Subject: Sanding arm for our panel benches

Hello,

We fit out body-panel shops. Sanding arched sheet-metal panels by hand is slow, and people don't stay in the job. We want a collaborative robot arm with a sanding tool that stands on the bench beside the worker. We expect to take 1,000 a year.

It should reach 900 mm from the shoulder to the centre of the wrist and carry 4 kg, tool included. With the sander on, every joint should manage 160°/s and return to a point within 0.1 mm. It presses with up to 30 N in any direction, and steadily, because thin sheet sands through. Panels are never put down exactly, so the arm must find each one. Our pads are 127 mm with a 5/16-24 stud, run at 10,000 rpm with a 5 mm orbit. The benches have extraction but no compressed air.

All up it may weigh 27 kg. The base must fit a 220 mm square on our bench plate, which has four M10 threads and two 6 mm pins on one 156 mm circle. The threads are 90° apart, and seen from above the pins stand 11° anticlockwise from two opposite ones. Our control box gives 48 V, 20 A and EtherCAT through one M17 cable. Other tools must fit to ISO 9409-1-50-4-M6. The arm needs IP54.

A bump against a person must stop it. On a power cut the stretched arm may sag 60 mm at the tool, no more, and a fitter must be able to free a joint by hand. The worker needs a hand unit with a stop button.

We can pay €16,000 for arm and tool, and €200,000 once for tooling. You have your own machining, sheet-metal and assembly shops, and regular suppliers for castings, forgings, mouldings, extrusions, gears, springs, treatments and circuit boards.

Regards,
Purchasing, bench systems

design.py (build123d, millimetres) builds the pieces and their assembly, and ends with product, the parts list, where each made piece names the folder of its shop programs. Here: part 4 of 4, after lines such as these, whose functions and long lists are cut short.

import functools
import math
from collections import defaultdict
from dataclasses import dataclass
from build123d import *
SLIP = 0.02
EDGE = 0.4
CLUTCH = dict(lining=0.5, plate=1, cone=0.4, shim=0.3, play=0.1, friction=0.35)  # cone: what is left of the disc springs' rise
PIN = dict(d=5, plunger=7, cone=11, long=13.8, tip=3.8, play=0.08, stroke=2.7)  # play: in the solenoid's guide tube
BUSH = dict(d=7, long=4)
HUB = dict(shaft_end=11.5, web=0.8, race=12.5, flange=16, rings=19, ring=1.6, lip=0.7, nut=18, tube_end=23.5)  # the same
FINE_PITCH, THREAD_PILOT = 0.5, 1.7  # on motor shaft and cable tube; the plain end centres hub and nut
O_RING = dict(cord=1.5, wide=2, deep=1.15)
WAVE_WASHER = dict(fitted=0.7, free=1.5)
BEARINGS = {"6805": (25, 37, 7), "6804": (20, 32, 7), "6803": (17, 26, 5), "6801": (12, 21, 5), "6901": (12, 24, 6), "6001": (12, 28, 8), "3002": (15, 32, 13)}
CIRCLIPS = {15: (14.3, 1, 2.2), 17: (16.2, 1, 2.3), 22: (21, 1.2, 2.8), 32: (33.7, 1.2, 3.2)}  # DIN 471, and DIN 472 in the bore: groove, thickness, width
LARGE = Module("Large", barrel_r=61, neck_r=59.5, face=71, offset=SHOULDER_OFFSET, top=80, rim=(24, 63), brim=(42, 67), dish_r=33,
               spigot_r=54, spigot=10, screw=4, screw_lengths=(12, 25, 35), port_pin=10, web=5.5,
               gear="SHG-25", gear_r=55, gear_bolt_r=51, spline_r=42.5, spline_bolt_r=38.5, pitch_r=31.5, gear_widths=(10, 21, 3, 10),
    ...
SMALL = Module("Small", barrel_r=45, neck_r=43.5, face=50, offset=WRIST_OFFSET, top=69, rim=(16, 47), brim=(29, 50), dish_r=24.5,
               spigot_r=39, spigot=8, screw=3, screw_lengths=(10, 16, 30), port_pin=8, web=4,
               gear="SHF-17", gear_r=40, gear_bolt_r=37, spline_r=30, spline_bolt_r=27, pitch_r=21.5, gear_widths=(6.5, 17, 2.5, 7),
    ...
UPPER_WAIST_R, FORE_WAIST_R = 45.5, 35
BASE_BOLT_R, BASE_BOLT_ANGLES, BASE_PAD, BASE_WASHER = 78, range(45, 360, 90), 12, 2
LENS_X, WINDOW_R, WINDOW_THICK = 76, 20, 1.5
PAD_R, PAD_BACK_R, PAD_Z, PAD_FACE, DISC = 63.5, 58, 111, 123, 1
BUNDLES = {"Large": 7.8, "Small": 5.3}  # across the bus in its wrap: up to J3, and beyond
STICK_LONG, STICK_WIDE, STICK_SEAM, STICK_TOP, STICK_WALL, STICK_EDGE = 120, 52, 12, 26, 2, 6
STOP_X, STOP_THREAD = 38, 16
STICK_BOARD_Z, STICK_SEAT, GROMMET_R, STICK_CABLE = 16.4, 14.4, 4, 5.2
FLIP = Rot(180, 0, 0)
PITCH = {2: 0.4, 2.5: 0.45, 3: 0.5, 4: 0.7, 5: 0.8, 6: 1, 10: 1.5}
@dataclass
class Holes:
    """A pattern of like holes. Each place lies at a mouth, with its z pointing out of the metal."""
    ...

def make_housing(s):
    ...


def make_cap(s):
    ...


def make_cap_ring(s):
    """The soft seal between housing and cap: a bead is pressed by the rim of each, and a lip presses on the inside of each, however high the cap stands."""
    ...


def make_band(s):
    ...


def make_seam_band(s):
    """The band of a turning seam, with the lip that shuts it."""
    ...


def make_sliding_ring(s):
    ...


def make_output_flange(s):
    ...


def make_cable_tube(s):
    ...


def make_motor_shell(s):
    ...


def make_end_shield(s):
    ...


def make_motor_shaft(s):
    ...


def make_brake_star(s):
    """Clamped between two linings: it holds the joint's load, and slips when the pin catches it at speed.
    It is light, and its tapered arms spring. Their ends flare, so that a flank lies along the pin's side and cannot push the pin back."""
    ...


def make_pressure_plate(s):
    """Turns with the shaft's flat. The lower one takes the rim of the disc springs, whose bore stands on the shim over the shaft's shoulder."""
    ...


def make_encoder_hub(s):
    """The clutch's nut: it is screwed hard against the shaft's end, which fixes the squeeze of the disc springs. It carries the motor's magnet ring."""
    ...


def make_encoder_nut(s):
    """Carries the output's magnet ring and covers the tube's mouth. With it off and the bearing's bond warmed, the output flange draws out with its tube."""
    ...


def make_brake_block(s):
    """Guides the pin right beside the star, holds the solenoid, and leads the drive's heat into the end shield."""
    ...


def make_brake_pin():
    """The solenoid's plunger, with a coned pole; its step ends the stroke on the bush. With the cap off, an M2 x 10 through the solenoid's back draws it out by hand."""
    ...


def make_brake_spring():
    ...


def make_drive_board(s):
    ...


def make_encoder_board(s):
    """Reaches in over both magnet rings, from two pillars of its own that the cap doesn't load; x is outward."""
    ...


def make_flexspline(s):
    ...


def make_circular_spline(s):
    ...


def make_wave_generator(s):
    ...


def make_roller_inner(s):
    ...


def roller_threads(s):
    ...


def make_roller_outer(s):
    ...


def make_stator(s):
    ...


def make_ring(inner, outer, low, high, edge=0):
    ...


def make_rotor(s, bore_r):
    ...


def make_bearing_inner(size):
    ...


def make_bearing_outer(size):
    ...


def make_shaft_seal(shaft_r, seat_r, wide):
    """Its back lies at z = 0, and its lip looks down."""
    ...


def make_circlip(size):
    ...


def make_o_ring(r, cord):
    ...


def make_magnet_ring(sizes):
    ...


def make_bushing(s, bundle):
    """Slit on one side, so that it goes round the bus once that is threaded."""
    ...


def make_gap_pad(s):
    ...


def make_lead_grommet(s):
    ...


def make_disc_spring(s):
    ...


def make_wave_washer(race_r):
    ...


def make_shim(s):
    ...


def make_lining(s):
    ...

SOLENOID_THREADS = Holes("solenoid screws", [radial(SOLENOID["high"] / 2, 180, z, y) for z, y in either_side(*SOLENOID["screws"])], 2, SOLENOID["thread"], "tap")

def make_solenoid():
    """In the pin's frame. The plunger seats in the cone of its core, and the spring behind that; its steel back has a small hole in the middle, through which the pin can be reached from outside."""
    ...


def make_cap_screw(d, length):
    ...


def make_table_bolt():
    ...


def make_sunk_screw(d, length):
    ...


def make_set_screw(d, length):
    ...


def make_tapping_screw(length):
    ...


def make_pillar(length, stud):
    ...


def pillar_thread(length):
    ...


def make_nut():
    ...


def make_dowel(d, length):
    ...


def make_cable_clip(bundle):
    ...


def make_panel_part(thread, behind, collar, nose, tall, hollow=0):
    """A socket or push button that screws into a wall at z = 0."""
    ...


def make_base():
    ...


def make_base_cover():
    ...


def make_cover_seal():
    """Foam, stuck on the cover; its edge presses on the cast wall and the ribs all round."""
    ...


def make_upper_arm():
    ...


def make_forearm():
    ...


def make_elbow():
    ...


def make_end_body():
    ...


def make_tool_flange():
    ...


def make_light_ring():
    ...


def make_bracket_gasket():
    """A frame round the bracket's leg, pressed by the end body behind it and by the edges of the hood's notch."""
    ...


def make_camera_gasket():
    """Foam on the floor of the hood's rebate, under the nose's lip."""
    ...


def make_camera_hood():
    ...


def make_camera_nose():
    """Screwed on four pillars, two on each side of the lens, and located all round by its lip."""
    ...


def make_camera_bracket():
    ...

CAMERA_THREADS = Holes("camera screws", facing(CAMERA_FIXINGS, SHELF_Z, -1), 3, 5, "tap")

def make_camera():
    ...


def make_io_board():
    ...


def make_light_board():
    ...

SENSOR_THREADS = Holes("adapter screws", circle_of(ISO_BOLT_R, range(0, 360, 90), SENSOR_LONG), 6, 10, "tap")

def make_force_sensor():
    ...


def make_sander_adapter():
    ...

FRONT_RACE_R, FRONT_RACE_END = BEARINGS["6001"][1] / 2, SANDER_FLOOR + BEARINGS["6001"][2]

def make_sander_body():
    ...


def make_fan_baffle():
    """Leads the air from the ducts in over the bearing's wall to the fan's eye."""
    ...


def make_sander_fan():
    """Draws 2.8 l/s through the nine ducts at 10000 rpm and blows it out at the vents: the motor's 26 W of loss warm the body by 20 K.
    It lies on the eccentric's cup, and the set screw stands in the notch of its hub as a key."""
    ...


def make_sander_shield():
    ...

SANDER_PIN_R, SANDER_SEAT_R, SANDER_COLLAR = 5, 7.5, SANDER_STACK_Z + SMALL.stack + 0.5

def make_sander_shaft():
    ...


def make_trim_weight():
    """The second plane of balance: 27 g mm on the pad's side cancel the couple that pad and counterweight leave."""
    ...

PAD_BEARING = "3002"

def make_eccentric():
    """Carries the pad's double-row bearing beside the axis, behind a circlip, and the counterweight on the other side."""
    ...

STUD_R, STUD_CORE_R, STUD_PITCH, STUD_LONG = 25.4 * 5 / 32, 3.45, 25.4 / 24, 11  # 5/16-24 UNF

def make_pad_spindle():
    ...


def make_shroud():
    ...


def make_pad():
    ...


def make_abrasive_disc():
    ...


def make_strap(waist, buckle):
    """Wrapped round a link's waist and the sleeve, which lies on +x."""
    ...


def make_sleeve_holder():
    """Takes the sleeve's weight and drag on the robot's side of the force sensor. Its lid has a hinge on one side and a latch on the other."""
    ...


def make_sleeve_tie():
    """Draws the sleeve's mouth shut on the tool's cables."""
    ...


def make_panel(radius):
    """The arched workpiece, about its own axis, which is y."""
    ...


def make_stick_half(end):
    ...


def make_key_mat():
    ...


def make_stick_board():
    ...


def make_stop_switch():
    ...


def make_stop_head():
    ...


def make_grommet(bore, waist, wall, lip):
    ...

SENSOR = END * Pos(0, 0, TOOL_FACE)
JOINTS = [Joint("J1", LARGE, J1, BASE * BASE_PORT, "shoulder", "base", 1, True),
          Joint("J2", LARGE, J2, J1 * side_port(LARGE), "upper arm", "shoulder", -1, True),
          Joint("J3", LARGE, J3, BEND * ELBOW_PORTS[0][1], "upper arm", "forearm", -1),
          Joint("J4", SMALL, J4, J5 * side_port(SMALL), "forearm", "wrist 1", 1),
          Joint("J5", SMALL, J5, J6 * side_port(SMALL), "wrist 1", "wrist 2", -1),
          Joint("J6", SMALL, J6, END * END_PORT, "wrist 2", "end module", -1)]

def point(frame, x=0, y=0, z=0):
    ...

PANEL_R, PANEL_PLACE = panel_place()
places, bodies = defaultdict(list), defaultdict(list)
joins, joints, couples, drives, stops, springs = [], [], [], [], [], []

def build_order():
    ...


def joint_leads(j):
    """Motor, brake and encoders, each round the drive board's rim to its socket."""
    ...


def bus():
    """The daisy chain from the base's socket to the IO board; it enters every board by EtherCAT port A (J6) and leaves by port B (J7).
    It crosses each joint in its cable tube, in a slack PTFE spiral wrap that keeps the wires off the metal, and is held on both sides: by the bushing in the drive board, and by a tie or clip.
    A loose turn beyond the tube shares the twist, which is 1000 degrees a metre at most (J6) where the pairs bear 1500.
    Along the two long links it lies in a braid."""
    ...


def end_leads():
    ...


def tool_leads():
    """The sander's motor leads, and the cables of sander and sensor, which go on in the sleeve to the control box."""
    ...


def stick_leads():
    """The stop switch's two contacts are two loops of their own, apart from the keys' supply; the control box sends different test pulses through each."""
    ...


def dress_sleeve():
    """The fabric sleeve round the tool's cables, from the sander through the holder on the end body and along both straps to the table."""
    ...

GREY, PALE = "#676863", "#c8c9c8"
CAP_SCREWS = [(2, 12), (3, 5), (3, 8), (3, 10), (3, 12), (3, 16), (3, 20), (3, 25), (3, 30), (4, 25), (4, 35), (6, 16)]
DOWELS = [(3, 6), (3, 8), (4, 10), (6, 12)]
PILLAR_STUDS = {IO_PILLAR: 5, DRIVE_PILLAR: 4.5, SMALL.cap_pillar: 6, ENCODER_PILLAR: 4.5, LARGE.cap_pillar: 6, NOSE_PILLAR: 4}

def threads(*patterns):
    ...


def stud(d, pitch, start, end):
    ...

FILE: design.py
def piece_list():
    pieces = {}

    def made(name, material, finish, **more):
        pieces[name] = {"folder": name.lower().replace(" ", "_"), "material": material, "finish": finish, **more}

    def bought(name, what, material, finish, grams, **more):
        pieces[name] = {"bought": what, "material": material, "finish": finish, "grams": grams, **more}

    for s in (LARGE, SMALL):
        n, g = s.name, s.grams
        made(f"{n} housing", "aluminium A380", f"{GREY} paint")
        made(f"{n} cap", "PC-ABS", f"{GREY} plastic")
        made(f"{n} cap ring", "silicone", "#dcdcd8 plastic")
        made(f"{n} seam band", "silicone", "#dcdcd8 plastic")
        made(f"{n} link band", "silicone", f"{GREY} plastic")
        made(f"{n} sliding ring", "acetal (POM)", "#3c3c3c plastic")
        made(f"{n} motor shaft", "alloy steel 42CrMo4", "steel")
        made(f"{n} brake star", "spring steel", "blackened steel")
        made(f"{n} pressure plate", "stainless steel 304", "steel")
        for piece in ("motor shell", "end shield", "output flange", "cable tube", "encoder hub", "encoder nut", "brake block"):
            made(f"{n} {piece}", "aluminium 6061-T6", "aluminium")
        for male, female, r, low, end in (("motor shaft", "encoder hub", s.seat_r, s.hub_z, s.deck + HUB["shaft_end"]), ("cable tube", "encoder nut", s.tube_r, s.deck + HUB["nut"], s.deck + HUB["tube_end"])):
            pieces[f"{n} {male}"]["threads"] = stud(2 * r, FINE_PITCH, low, end - THREAD_PILOT)
            pieces[f"{n} {female}"]["threads"] = threads(Holes("thread", [Pos(0, 0, low) * FLIP], 2 * r, end - THREAD_PILOT / 2 - low, "tap", pitch=FINE_PITCH))
        for piece in ("drive board", "encoder board"):
            made(f"{n} {piece}", "FR4", "green plastic")
        gear = f"strain wave reducer {s.gear}-100-2SO, hat type, with crossed roller bearing"
        for piece, key in (("flexspline", "flexspline"), ("circular spline", "spline"), ("wave generator", "cam"), ("roller inner ring", "inner"), ("roller outer ring", "outer")):
            bought(f"{n} {piece}", gear, "steel", "steel", g[key])
        pieces[f"{n} roller inner ring"]["threads"] = threads(roller_threads(s))
        motor = f"frameless brushless motor {2 * s.stator_r} x {s.stack}, 48 V {s.watts} W, {s.motor[0]} N m at {s.motor[1]} A"
        bought(f"{n} stator", motor, "steel", "copper", g["stator"])
        bought(f"{n} rotor", motor, "steel", "blackened steel", g["rotor"])
        bought(f"{n} shaft seal", f"radial shaft seal {2 * s.journal_r:g} x {2 * s.seal_r} x 4, FKM", "rubber FKM", "brown rubber", 3)
        bought(f"{n} inner seal", f"radial shaft seal {2 * s.nose_r:g} x {2 * s.inner_seal[0]:g} x {s.inner_seal[1]}, FKM", "rubber FKM", "brown rubber", 1.5)
        bought(f"{n} shim", f"shim ring DIN 988 {2 * s.seat_r:g} x {2 * s.clutch_r + 1:g} x {CLUTCH['shim']}", "steel", "steel", 0.6)
        bought(f"{n} gap pad", "self-adhesive thermal gap pad, 3 W/mK, insulating", "silicone", "#8fa3c0 plastic", 1)
        bought(f"{n} cable clip", f"nylon P-clip for a {BUNDLES[n]} mm cable, M3", "PA6", "black plastic", 0.4)
        bought(f"{n} lead grommet", f"cable grommet for a {s.lead_hole} mm hole", "silicone", "black rubber", 0.2)
        bought(f"{n} disc spring", "disc spring for ball bearings {} x {} x {}, free height {}".format(*s.disc), "spring steel", "blackened steel", g["disc"])
        bought(f"{n} brake lining", f"friction washer {2 * s.clutch_r:g} x {2 * s.seat_r + 0.5:g} x {CLUTCH['lining']}, dry brake lining, friction {CLUTCH['friction']} +-0.05", "bakelite", "#4a4038 plastic", 0.5)
        bought(f"{n} wave washer", f"wave washer for bearing {s.bearing}, free height {WAVE_WASHER['free']}", "spring steel", "blackened steel", 1)
        for piece, (inner, outer, _, pairs, sensor) in (("motor", s.motor_ring), ("output", s.output_ring)):
            bought(f"{n} {piece} encoder ring", f"magnetic nonius encoder ring {2 * outer:g} x {2 * inner:g}, {pairs} and {pairs - 1} pole pairs for {sensor}", "steel", "#3a3230 plastic",
                   round(0.03 * (outer ** 2 - inner ** 2)))
        pieces[f"{n} shell O-ring"] = {"bought": f"ORING {2 * s.o_ring_r - O_RING['cord']:g}x{O_RING['cord']}"}
        pieces[f"{n} output O-ring"] = {"bought": f"ORING {2 * s.pilot_r:g}x1"}
    for name, colour in (("Base", PALE), ("Upper arm", GREY), ("Elbow", PALE), ("Forearm", GREY)):
        made(name, "aluminium A356", f"{colour} paint")
    for name in ("End body", "Tool flange", "Camera bracket", "Sander adapter", "Sander body", "Sander shield"):
        made(name, "aluminium 6061-T6", "aluminium")
    for name in ("Base cover", "Fan baffle"):
        made(name, "aluminium 5052-H32", "aluminium")
    for name in ("Camera hood", "Camera nose"):
        made(name, "PC-ABS", f"{PALE} plastic")
    for name in ("Stick top", "Stick bottom"):
        made(name, "PC-ABS", "black plastic")
    for name in ("IO board", "Light board", "Stick board"):
        made(name, "FR4", "green plastic")
    for name in ("Eccentric", "Pad spindle"):
        made(name, "free-cutting steel 11SMnPb30", "blackened steel")
    made("Sander shaft", "alloy steel 42CrMo4", "steel")
    made("Brake spring", "spring steel", "steel")
    made("Brake pin", "case-hardening steel 16MnCr5", "blackened steel")
    made("Trim weight", "stainless steel 304", "steel")
    made("Cover seal", "foam", "black rubber")
    made("Camera gasket", "foam", "black rubber")
    made("Bracket gasket", "silicone", "black rubber")
    made("Key mat", "silicone", "#4a4a4c plastic")
    made("Light ring", "acrylic", "clear")
    made("Shroud", "rubber NBR", "black rubber")
    made("Sander fan", "PA6-GF30", "black plastic")
    bought("Panel", "arched aluminium workpiece", "aluminium", "aluminium", 7700, prop=True)
    bought("Brake solenoid", "pull solenoid coil in its frame, 16 x 14, for a 7 mm coned plunger, 48 V: 10 W to pull 1.8 N at 2.7 mm (1 N hot), 1 W to hold 3 N", "steel", "zinc steel", 18,
           threads=threads(SOLENOID_THREADS))
    bought("Brake bush", "wrapped plain bush 5 x 7 x 4, PTFE-lined", "phosphor bronze", "bronze", 0.6)
    for name, s, bundle in (("Large", LARGE, "Large"), ("Elbow", LARGE, "Small"), ("Small", SMALL, "Small")):
        bought(f"{name} bushing", f"slit strain-relief grommet for a {2 * s.bushing_r:g} mm hole and a {BUNDLES[bundle]} mm cable", "TPE", "black rubber", 0.8)
    for size, (groove, thick, _) in CIRCLIPS.items():
        bought(f"Circlip {size}", f"circlip DIN {471 + (groove > size)} {size} x {thick}", "spring steel", "blackened steel", round(0.06 * size * thick, 1), flexible=True)
    stop = "emergency stop switch 16 mm, two break contacts, 30 V 1 A"
    bought("Stop switch", stop, "PA6", "#e8c030 plastic", 10, threads=stud(STOP_THREAD, 1, 0, -8))
    bought("Stop head", stop, "PA6", "#b02820 plastic", 5)
    bought("Stop nut", "ring nut M16 x 1", "PA6", "black plastic", 1, threads=threads(Holes("thread", [Location()], STOP_THREAD, 4, "tap", pitch=1)))
    bought("Table bolt", "socket head cap screw M10, class 8.8, as long as the table needs", "steel", "blackened steel", 30, threads=stud(10, PITCH[10], 0, -BASE_PAD - BASE_WASHER))
    bought("Stick grommet", "strain-relief grommet 8 x 5, for a 2 mm wall", "rubber", "black rubber", 1)
    bought("Base socket", "hybrid panel socket M17, 48 V 20 A and data, M20 thread", "brass", "nickel", 45, threads=stud(20, 1.5, 0, -9))
    bought("Sander socket", "panel socket M12, L-coded, 5 poles, 63 V 12 A", "brass", "nickel", 14, threads=stud(12, 1, 0, -5))
    bought("Tool socket", "panel socket M8, 4 poles, 30 V 4 A", "brass", "nickel", 6, threads=stud(8, 0.5, 0, -8))
    bought("Teach button", "sealed push button switch M8, 24 V 0.1 A", "brass", "dark grey plastic", 4, threads=stud(8, 0.5, 0, -8))
    bought("Camera", "colour camera 5 MP, 29 mm case, autofocus lens, 100BASE-T1, 5 V 2 W", "aluminium", "black paint", 95, threads=threads(CAMERA_THREADS))
    bought("Camera window", "coated glass window 40 x 1.5", "glass", "clear", 5)
    bought("Force sensor", "six-axis force and torque sensor 200 N, 24 V, ISO 9409-1-50-4-M6", "aluminium", "aluminium", 347, threads=threads(SENSOR_THREADS))
    motor = "frameless brushless motor 54 x 14, 30 V 150 W, 10000 rpm, with a thermistor in its winding"
    bought("Sander stator", motor, "steel", "copper", 160)
    bought("Sander rotor", motor, "steel", "blackened steel", 80)
    bought("Sander wave washer", f"wave washer for bearing 6001, free height {WAVE_WASHER['free']}, 50 N as fitted", "spring steel", "blackened steel", 0.5)
    pieces["Sander O-ring"] = {"bought": f"ORING {2 * FRONT_RACE_R:g}x{O_RING['cord']}"}
    bought("Sanding pad", "backing pad 127 mm, 5/16-24 stud", "polyurethane", "#c8324b plastic", 110, threads=stud(2 * STUD_R, STUD_PITCH, PAD_Z, PAD_Z - STUD_LONG))
    bought("Abrasive disc", "self-adhesive abrasive disc 127 mm, P240", "card", "#b04452 plastic", 7)
    bought("Upper strap", "hook-and-loop strap 22 x 400 with buckle", "fabric", "black fabric", 12)
    bought("Forearm strap", "hook-and-loop strap 22 x 330 with buckle", "fabric", "black fabric", 10)
    bought("Sleeve holder", "conduit holder 32 mm with latching lid and rubber cable star", "PA6", "black plastic", 9)
    bought("Sleeve tie", "cable tie 4.8 x 160, natural", "PA6", "#dcdcd8 plastic", 1)
    for long, tail in PILLAR_STUDS.items():
        bought(f"Pillar M3x{long}", f"hexagon spacer M3 x {long}, male and female", "brass", "brass", round(0.17 * long, 1), threads=stud(3, 0.5, 0, -tail) + threads(pillar_thread(long)))
    for size in BEARINGS:
        pieces[f"Bearing {size} inner"] = pieces[f"Bearing {size} outer"] = {"bought": f"BEARING {size}"}  # sealed on both sides, 2RS
    for ring, grams in (("inner", 14), ("outer", 30)):
        bought(f"Bearing {PAD_BEARING} {ring}", f"double-row angular contact ball bearing {PAD_BEARING}-2RS, " + " x ".join(map(str, BEARINGS[PAD_BEARING])), "steel", "steel", grams)
    pieces.update({f"Dowel {d}x{long}": {"bought": f"ISO2338 {d}x{long}"} for d, long in DOWELS})
    pieces.update({f"Screw M{d}x{long}": {"bought": f"ISO4762 M{d}x{long}"} for d, long in CAP_SCREWS})
    pieces.update({"Sunk screw M4x12": {"bought": "ISO10642 M4x12"}, "Sunk screw M3x10": {"bought": "ISO10642 M3x10"}, "Set screw M4x8": {"bought": "ISO4026 M4x8"},
                   "Tapping screw 2.9x9.5": {"bought": "TAPPING 2.9x9.5"}, "Tapping screw 2.9x13": {"bought": "TAPPING 2.9x13"}, "Nut M3": {"bought": "ISO4032 M3"}, "Washer M10": {"bought": "ISO7089 M10"}})
    return pieces


PASSES = [(3.4, 1.9, -2.9, 5.9, -4.9, 3.2), (12.4, 11.9, -11.9, 12.5, -9.4, 12.1), (18.5, 23.8, -22.7, 19.9, -12.3, 18.3),
          (11.6, 30.6, -31.0, 20.3, -14.3, 11.6), (5.0, 20.3, -20.5, 11.9, -10.5, 4.8), (-4.1, 12.3, -11.9, 4.4, -5.0, -4.3),
          (-15.9, 7.8, -5.5, -1.9, 2.5, -15.8), (-29.7, 7.9, -1.9, -6.4, 11.7, -29.5), (-43.8, 12.9, -1.1, -8.3, 21.0, -44.7),
          (-50.8, 7.1, -14.5, 14.1, 20.9, -52.4), (3.6, -1.7, -12.9, 19.6, -4.9, 3.4), (0, 0, 0, 0, 0, 0)]


def sanding():
    return [{"move": {**{j.name: angle for j, angle in zip(JOINTS, row)}, "sander": 1080 * k, "pad": -960 * k}, "seconds": 0.5 if k < 10 else 0.8, "steady": k < 10}
            for k, row in enumerate(PASSES, 1)]


def copies(name, piece):
    return [at * piece for at in places[name]]


if __name__ == "__main__":
    bodies["base"] = []
    order = build_order()
    assembly = Compound(children=[
        *copies("Base", make_base()),  # Base
        *copies("Base cover", make_base_cover()),  # Base cover
        *copies("Cover seal", make_cover_seal()),  # Cover seal
        *copies("Base socket", make_panel_part(20, 9, 25, 17, 14, 13)),  # Base socket
        *copies("Upper arm", make_upper_arm()),  # Upper arm
        *copies("Elbow", make_elbow()),  # Elbow
        *copies("Forearm", make_forearm()),  # Forearm
        *copies("Large cable clip", make_cable_clip("Large")),  # Large cable clip
        *copies("Small cable clip", make_cable_clip("Small")),  # Small cable clip
        *copies("Large bushing", make_bushing(LARGE, "Large")),  # Large bushing
        *copies("Elbow bushing", make_bushing(LARGE, "Small")),  # Elbow bushing
        *copies("Small bushing", make_bushing(SMALL, "Small")),  # Small bushing
        *copies("Large housing", make_housing(LARGE)),  # Large housing
        *copies("Large cap", make_cap(LARGE)),  # Large cap
        *copies("Large cap ring", make_cap_ring(LARGE)),  # Large cap ring
        *copies("Large seam band", make_seam_band(LARGE)),  # Large seam band
        *copies("Large link band", make_band(LARGE)),  # Large link band
        *copies("Large sliding ring", make_sliding_ring(LARGE)),  # Large sliding ring
        *copies("Large output flange", make_output_flange(LARGE)),  # Large output flange
        *copies("Large cable tube", make_cable_tube(LARGE)),  # Large cable tube
        *copies("Large motor shell", make_motor_shell(LARGE)),  # Large motor shell
        *copies("Large end shield", make_end_shield(LARGE)),  # Large end shield
        *copies("Large motor shaft", make_motor_shaft(LARGE)),  # Large motor shaft
        *copies("Large brake star", make_brake_star(LARGE)),  # Large brake star
        *copies("Large pressure plate", make_pressure_plate(LARGE)),  # Large pressure plate
        *copies("Large brake lining", make_lining(LARGE)),  # Large brake lining
        *copies("Large disc spring", make_disc_spring(LARGE)),  # Large disc spring
        *copies("Large shim", make_shim(LARGE)),  # Large shim
        *copies("Large brake block", make_brake_block(LARGE)),  # Large brake block
        *copies("Large gap pad", make_gap_pad(LARGE)),  # Large gap pad
        *copies("Large encoder hub", make_encoder_hub(LARGE)),  # Large encoder hub
        *copies("Large encoder nut", make_encoder_nut(LARGE)),  # Large encoder nut
        *copies("Large encoder board", make_encoder_board(LARGE)),  # Large encoder board
        *copies("Large drive board", make_drive_board(LARGE)),  # Large drive board
        *copies("Large flexspline", make_flexspline(LARGE)),  # Large flexspline
        *copies("Large circular spline", make_circular_spline(LARGE)),  # Large circular spline
        *copies("Large wave generator", make_wave_generator(LARGE)),  # Large wave generator
        *copies("Large roller inner ring", make_roller_inner(LARGE)),  # Large roller inner ring
        *copies("Large roller outer ring", make_roller_outer(LARGE)),  # Large roller outer ring
        *copies("Large stator", make_stator(LARGE)),  # Large stator
        *copies("Large rotor", make_rotor(LARGE, LARGE.journal_r + 1.5)),  # Large rotor
        *copies("Large shaft seal", make_shaft_seal(LARGE.journal_r, LARGE.seal_r, 4)),  # Large shaft seal
        *copies("Large inner seal", make_shaft_seal(LARGE.nose_r, *LARGE.inner_seal)),  # Large inner seal
        *copies("Large lead grommet", make_lead_grommet(LARGE)),  # Large lead grommet
        *copies("Large wave washer", make_wave_washer(LARGE.race_r)),  # Large wave washer
        *copies("Large shell O-ring", make_o_ring(LARGE.o_ring_r, O_RING["cord"])),  # Large shell O-ring
        *copies("Large output O-ring", make_o_ring(LARGE.pilot_r + 0.5, 1)),  # Large output O-ring
        *copies("Large motor encoder ring", make_magnet_ring(LARGE.motor_ring)),  # Large motor encoder ring
        *copies("Large output encoder ring", make_magnet_ring(LARGE.output_ring)),  # Large output encoder ring
        *copies("Small housing", make_housing(SMALL)),  # Small housing
        *copies("Small cap", make_cap(SMALL)),  # Small cap
        *copies("Small cap ring", make_cap_ring(SMALL)),  # Small cap ring
        *copies("Small seam band", make_seam_band(SMALL)),  # Small seam band
        *copies("Small link band", make_band(SMALL)),  # Small link band
        *copies("Small sliding ring", make_sliding_ring(SMALL)),  # Small sliding ring
        *copies("Small output flange", make_output_flange(SMALL)),  # Small output flange
        *copies("Small cable tube", make_cable_tube(SMALL)),  # Small cable tube
        *copies("Small motor shell", make_motor_shell(SMALL)),  # Small motor shell
        *copies("Small end shield", make_end_shield(SMALL)),  # Small end shield
        *copies("Small motor shaft", make_motor_shaft(SMALL)),  # Small motor shaft
        *copies("Small brake star", make_brake_star(SMALL)),  # Small brake star
        *copies("Small pressure plate", make_pressure_plate(SMALL)),  # Small pressure plate
        *copies("Small brake lining", make_lining(SMALL)),  # Small brake lining
        *copies("Small disc spring", make_disc_spring(SMALL)),  # Small disc spring
        *copies("Small shim", make_shim(SMALL)),  # Small shim
        *copies("Small brake block", make_brake_block(SMALL)),  # Small brake block
        *copies("Small gap pad", make_gap_pad(SMALL)),  # Small gap pad
        *copies("Small encoder hub", make_encoder_hub(SMALL)),  # Small encoder hub
        *copies("Small encoder nut", make_encoder_nut(SMALL)),  # Small encoder nut
        *copies("Small encoder board", make_encoder_board(SMALL)),  # Small encoder board
        *copies("Small drive board", make_drive_board(SMALL)),  # Small drive board
        *copies("Small flexspline", make_flexspline(SMALL)),  # Small flexspline
        *copies("Small circular spline", make_circular_spline(SMALL)),  # Small circular spline
        *copies("Small wave generator", make_wave_generator(SMALL)),  # Small wave generator
        *copies("Small roller inner ring", make_roller_inner(SMALL)),  # Small roller inner ring
        *copies("Small roller outer ring", make_roller_outer(SMALL)),  # Small roller outer ring
        *copies("Small stator", make_stator(SMALL)),  # Small stator
        *copies("Small rotor", make_rotor(SMALL, SMALL.journal_r + 1.5)),  # Small rotor
        *copies("Small shaft seal", make_shaft_seal(SMALL.journal_r, SMALL.seal_r, 4)),  # Small shaft seal
        *copies("Small inner seal", make_shaft_seal(SMALL.nose_r, *SMALL.inner_seal)),  # Small inner seal
        *copies("Small lead grommet", make_lead_grommet(SMALL)),  # Small lead grommet
        *copies("Small wave washer", make_wave_washer(SMALL.race_r)),  # Small wave washer
        *copies("Small shell O-ring", make_o_ring(SMALL.o_ring_r, O_RING["cord"])),  # Small shell O-ring
        *copies("Small output O-ring", make_o_ring(SMALL.pilot_r + 0.5, 1)),  # Small output O-ring
        *copies("Small motor encoder ring", make_magnet_ring(SMALL.motor_ring)),  # Small motor encoder ring
        *copies("Small output encoder ring", make_magnet_ring(SMALL.output_ring)),  # Small output encoder ring
        *copies("Brake solenoid", make_solenoid()),  # Brake solenoid
        *copies("Brake pin", make_brake_pin()),  # Brake pin
        *copies("Brake spring", make_brake_spring()),  # Brake spring
        *copies("Brake bush", make_ring(PIN["d"] / 2 + SLIP, BUSH["d"] / 2, 0, BUSH["long"], 0.2)),  # Brake bush
        *copies("End body", make_end_body()),  # End body
        *copies("Tool flange", make_tool_flange()),  # Tool flange
        *copies("Light ring", make_light_ring()),  # Light ring
        *copies("IO board", make_io_board()),  # IO board
        *copies("Teach button", make_panel_part(8, 8, 11.5, 7.5, 3)),  # Teach button
        *copies("Tool socket", make_panel_part(8, 8, 11.5, 9, 7, 6.5)),  # Tool socket
        *copies("Camera bracket", make_camera_bracket()),  # Camera bracket
        *copies("Camera", make_camera()),  # Camera
        *copies("Camera hood", make_camera_hood()),  # Camera hood
        *copies("Camera nose", make_camera_nose()),  # Camera nose
        *copies("Camera gasket", make_camera_gasket()),  # Camera gasket
        *copies("Bracket gasket", make_bracket_gasket()),  # Bracket gasket
        *copies("Camera window", make_ring(0, WINDOW_R, 0, WINDOW_THICK)),  # Camera window
        *copies("Light board", make_light_board()),  # Light board
        *copies("Force sensor", make_force_sensor()),  # Force sensor
        *copies("Sander adapter", make_sander_adapter()),  # Sander adapter
        *copies("Sander body", make_sander_body()),  # Sander body
        *copies("Sander shield", make_sander_shield()),  # Sander shield
        *copies("Sander socket", make_panel_part(12, 5, 16, 12, 11, 9)),  # Sander socket
        *copies("Sander stator", make_stator(SMALL)),  # Sander stator
        *copies("Sander rotor", make_rotor(SMALL, SANDER_SEAT_R)),  # Sander rotor
        *copies("Sander shaft", make_sander_shaft()),  # Sander shaft
        *copies("Sander wave washer", make_wave_washer(FRONT_RACE_R)),  # Sander wave washer
        *copies("Sander O-ring", make_o_ring(FRONT_RACE_R + O_RING["cord"] / 2, O_RING["cord"])),  # Sander O-ring
        *copies("Fan baffle", make_fan_baffle()),  # Fan baffle
        *copies("Sander fan", make_sander_fan()),  # Sander fan
        *copies("Trim weight", make_trim_weight()),  # Trim weight
        *copies("Eccentric", make_eccentric()),  # Eccentric
        *copies("Pad spindle", make_pad_spindle()),  # Pad spindle
        *copies("Shroud", make_shroud()),  # Shroud
        *copies("Sanding pad", make_pad()),  # Sanding pad
        *copies("Abrasive disc", make_abrasive_disc()),  # Abrasive disc
        *copies("Upper strap", make_strap(UPPER_WAIST_R, 185)),  # Upper strap
        *copies("Forearm strap", make_strap(FORE_WAIST_R, 88)),  # Forearm strap
        *copies("Sleeve holder", make_sleeve_holder()),  # Sleeve holder
        *copies("Sleeve tie", make_sleeve_tie()),  # Sleeve tie
        *copies("Stick top", make_stick_half(STICK_TOP)),  # Stick top
        *copies("Stick bottom", make_stick_half(0)),  # Stick bottom
        *copies("Key mat", make_key_mat()),  # Key mat
        *copies("Stick board", make_stick_board()),  # Stick board
        *copies("Stop switch", make_stop_switch()),  # Stop switch
        *copies("Stop head", make_stop_head()),  # Stop head
        *copies("Stop nut", make_ring(STOP_THREAD / 2, 10.5, -4, 0, EDGE)),  # Stop nut
        *copies("Stick grommet", make_grommet(STICK_CABLE / 2 - 0.1, GROMMET_R, STICK_WALL + 0.3, 1.5)),  # Stick grommet
        *copies("Panel", make_panel(PANEL_R)),  # Panel
        *copies("Bearing 6805 inner", make_bearing_inner("6805")),  # Bearing 6805 inner
        *copies("Bearing 6805 outer", make_bearing_outer("6805")),  # Bearing 6805 outer
        *copies("Bearing 6804 inner", make_bearing_inner("6804")),  # Bearing 6804 inner
        *copies("Bearing 6804 outer", make_bearing_outer("6804")),  # Bearing 6804 outer
        *copies("Bearing 6803 inner", make_bearing_inner("6803")),  # Bearing 6803 inner
        *copies("Bearing 6803 outer", make_bearing_outer("6803")),  # Bearing 6803 outer
        *copies("Bearing 6801 inner", make_bearing_inner("6801")),  # Bearing 6801 inner
        *copies("Bearing 6801 outer", make_bearing_outer("6801")),  # Bearing 6801 outer
        *copies("Bearing 6901 inner", make_bearing_inner("6901")),  # Bearing 6901 inner
        *copies("Bearing 6901 outer", make_bearing_outer("6901")),  # Bearing 6901 outer
        *copies("Bearing 6001 inner", make_bearing_inner("6001")),  # Bearing 6001 inner
        *copies("Bearing 6001 outer", make_bearing_outer("6001")),  # Bearing 6001 outer
        *copies("Bearing 3002 inner", make_bearing_inner("3002")),  # Bearing 3002 inner
        *copies("Bearing 3002 outer", make_bearing_outer("3002")),  # Bearing 3002 outer
        *copies("Circlip 15", make_circlip(15)),  # Circlip 15
        *copies("Circlip 17", make_circlip(17)),  # Circlip 17
        *copies("Circlip 22", make_circlip(22)),  # Circlip 22
        *copies("Circlip 32", make_circlip(32)),  # Circlip 32
        *copies("Pillar M3x5", make_pillar(5, PILLAR_STUDS[5])),  # Pillar M3x5
        *copies("Pillar M3x15", make_pillar(15, PILLAR_STUDS[15])),  # Pillar M3x15
        *copies("Pillar M3x22", make_pillar(22, PILLAR_STUDS[22])),  # Pillar M3x22
        *copies("Pillar M3x25", make_pillar(25, PILLAR_STUDS[25])),  # Pillar M3x25
        *copies("Pillar M3x28", make_pillar(28, PILLAR_STUDS[28])),  # Pillar M3x28
        *copies("Pillar M3x60", make_pillar(60, PILLAR_STUDS[60])),  # Pillar M3x60
        *copies("Screw M2x12", make_cap_screw(2, 12)),  # Screw M2x12
        *copies("Screw M3x5", make_cap_screw(3, 5)),  # Screw M3x5
        *copies("Screw M3x8", make_cap_screw(3, 8)),  # Screw M3x8
        *copies("Screw M3x10", make_cap_screw(3, 10)),  # Screw M3x10
        *copies("Screw M3x12", make_cap_screw(3, 12)),  # Screw M3x12
        *copies("Screw M3x16", make_cap_screw(3, 16)),  # Screw M3x16
        *copies("Screw M3x20", make_cap_screw(3, 20)),  # Screw M3x20
        *copies("Screw M3x25", make_cap_screw(3, 25)),  # Screw M3x25
        *copies("Screw M3x30", make_cap_screw(3, 30)),  # Screw M3x30
        *copies("Screw M4x25", make_cap_screw(4, 25)),  # Screw M4x25
        *copies("Screw M4x35", make_cap_screw(4, 35)),  # Screw M4x35
        *copies("Screw M6x16", make_cap_screw(6, 16)),  # Screw M6x16
        *copies("Sunk screw M4x12", make_sunk_screw(4, 12)),  # Sunk screw M4x12
        *copies("Sunk screw M3x10", make_sunk_screw(3, 10)),  # Sunk screw M3x10
        *copies("Set screw M4x8", make_set_screw(4, 8)),  # Set screw M4x8
        *copies("Tapping screw 2.9x9.5", make_tapping_screw(9.5)),  # Tapping screw 2.9x9.5
        *copies("Tapping screw 2.9x13", make_tapping_screw(13)),  # Tapping screw 2.9x13
        *copies("Nut M3", make_nut()),  # Nut M3
        *copies("Washer M10", make_ring(5.25, 10, 0, BASE_WASHER)),  # Washer M10
        *copies("Table bolt", make_table_bolt()),  # Table bolt
        *copies("Dowel 3x6", make_dowel(3, 6)),  # Dowel 3x6
        *copies("Dowel 3x8", make_dowel(3, 8)),  # Dowel 3x8
        *copies("Dowel 4x10", make_dowel(4, 10)),  # Dowel 4x10
        *copies("Dowel 6x12", make_dowel(6, 12)),  # Dowel 6x12
    ])

    product = {
        "name": "Collaborative arm with sanding tool",
        "yearly": 1000,
        "pieces": piece_list(),
        "bodies": dict(bodies),
        "joins": joins,
        "joints": joints,
        "couples": couples,
        "stops": stops,
        "springs": springs,
        "bends": [["Shroud-1", "Sanding pad-1"]],
        "drives": drives,
        "tools": [{"on": "Tool flange-1", "at": point(SENSOR), "payload_kg": 4}],
        # The control box is left out. It is taken to hold the mains supply, a 20 A fuse and the braking resistor. Whether it can also take the stop circuit's safety relay and contactors, and the sander's driver, is still to be asked of the buyer.
        # Its 48 V goes through the base's socket and four wires a pole to J1, J2 and J3; behind a 10 A fuse on J3's board, two wires a pole feed the wrists and the IO board.
        # The controller plans moves within 20 A, 960 W, and always caps the speed. How high the cap may lie is still to be measured, so that a bump keeps to ISO/TS 15066. A motor gives its rated torque up to 130 deg/s (wrist 174), and its rated power from there to top speed.
        # Each drive board: 48 V through a 12 A fuse (wrist 5 A), past clamp and DC link, to the motor's three half bridges (J3; 9.7 A, 10.8 at peak, or in the wrist 3.4 and 4.7 A);
        # 5 V 1 A to the encoders (J5); 3.3 V to its logic; 48 V through a 0.5 A fuse to the brake's switch (J4), which is pulsed to a third once the pin is drawn back.
        # IO board, behind a 2 A fuse: 24 V 1.5 A through a 2.6 A resettable fuse to the tool sockets, whose two outputs limit their own current, and to the camera light;
        # 5 V 1 A to camera and light ring; inputs for the three buttons.
        # Hand stick: two pulsed loops through the stop switch to the safety relay. The drives brake the arm, then the contactors cut arm and sander, and the pins drop.
        # Sander (30 V 5.5 A; its driver stops it when the winding's thermistor reads 110 C) and force sensor (24 V) have their own cables, in the sleeve.
        "harnesses": [*bus(), *[h for j in JOINTS for h in joint_leads(j)], *end_leads(), *tool_leads(), *stick_leads()],
        "cables": [dress_sleeve()],
        "order": order,
        "show": sanding(),
        "stands": False,
        "mounted": ["Base-1", *[f"Table bolt-{k + 1}" for k in range(len(BASE_BOLT_ANGLES))]],
        # The arm's 22.6 kg, and 1.9 kg of sensor, sander and hand stick. The watts are the arm's usual draw, and IP54 is the arm's alone
        "spec": {"grams": 24500, "volts": 48, "watts": 220, "ip": 54, "mates": [["Tool flange-1", "PCD 50"]]},
    }
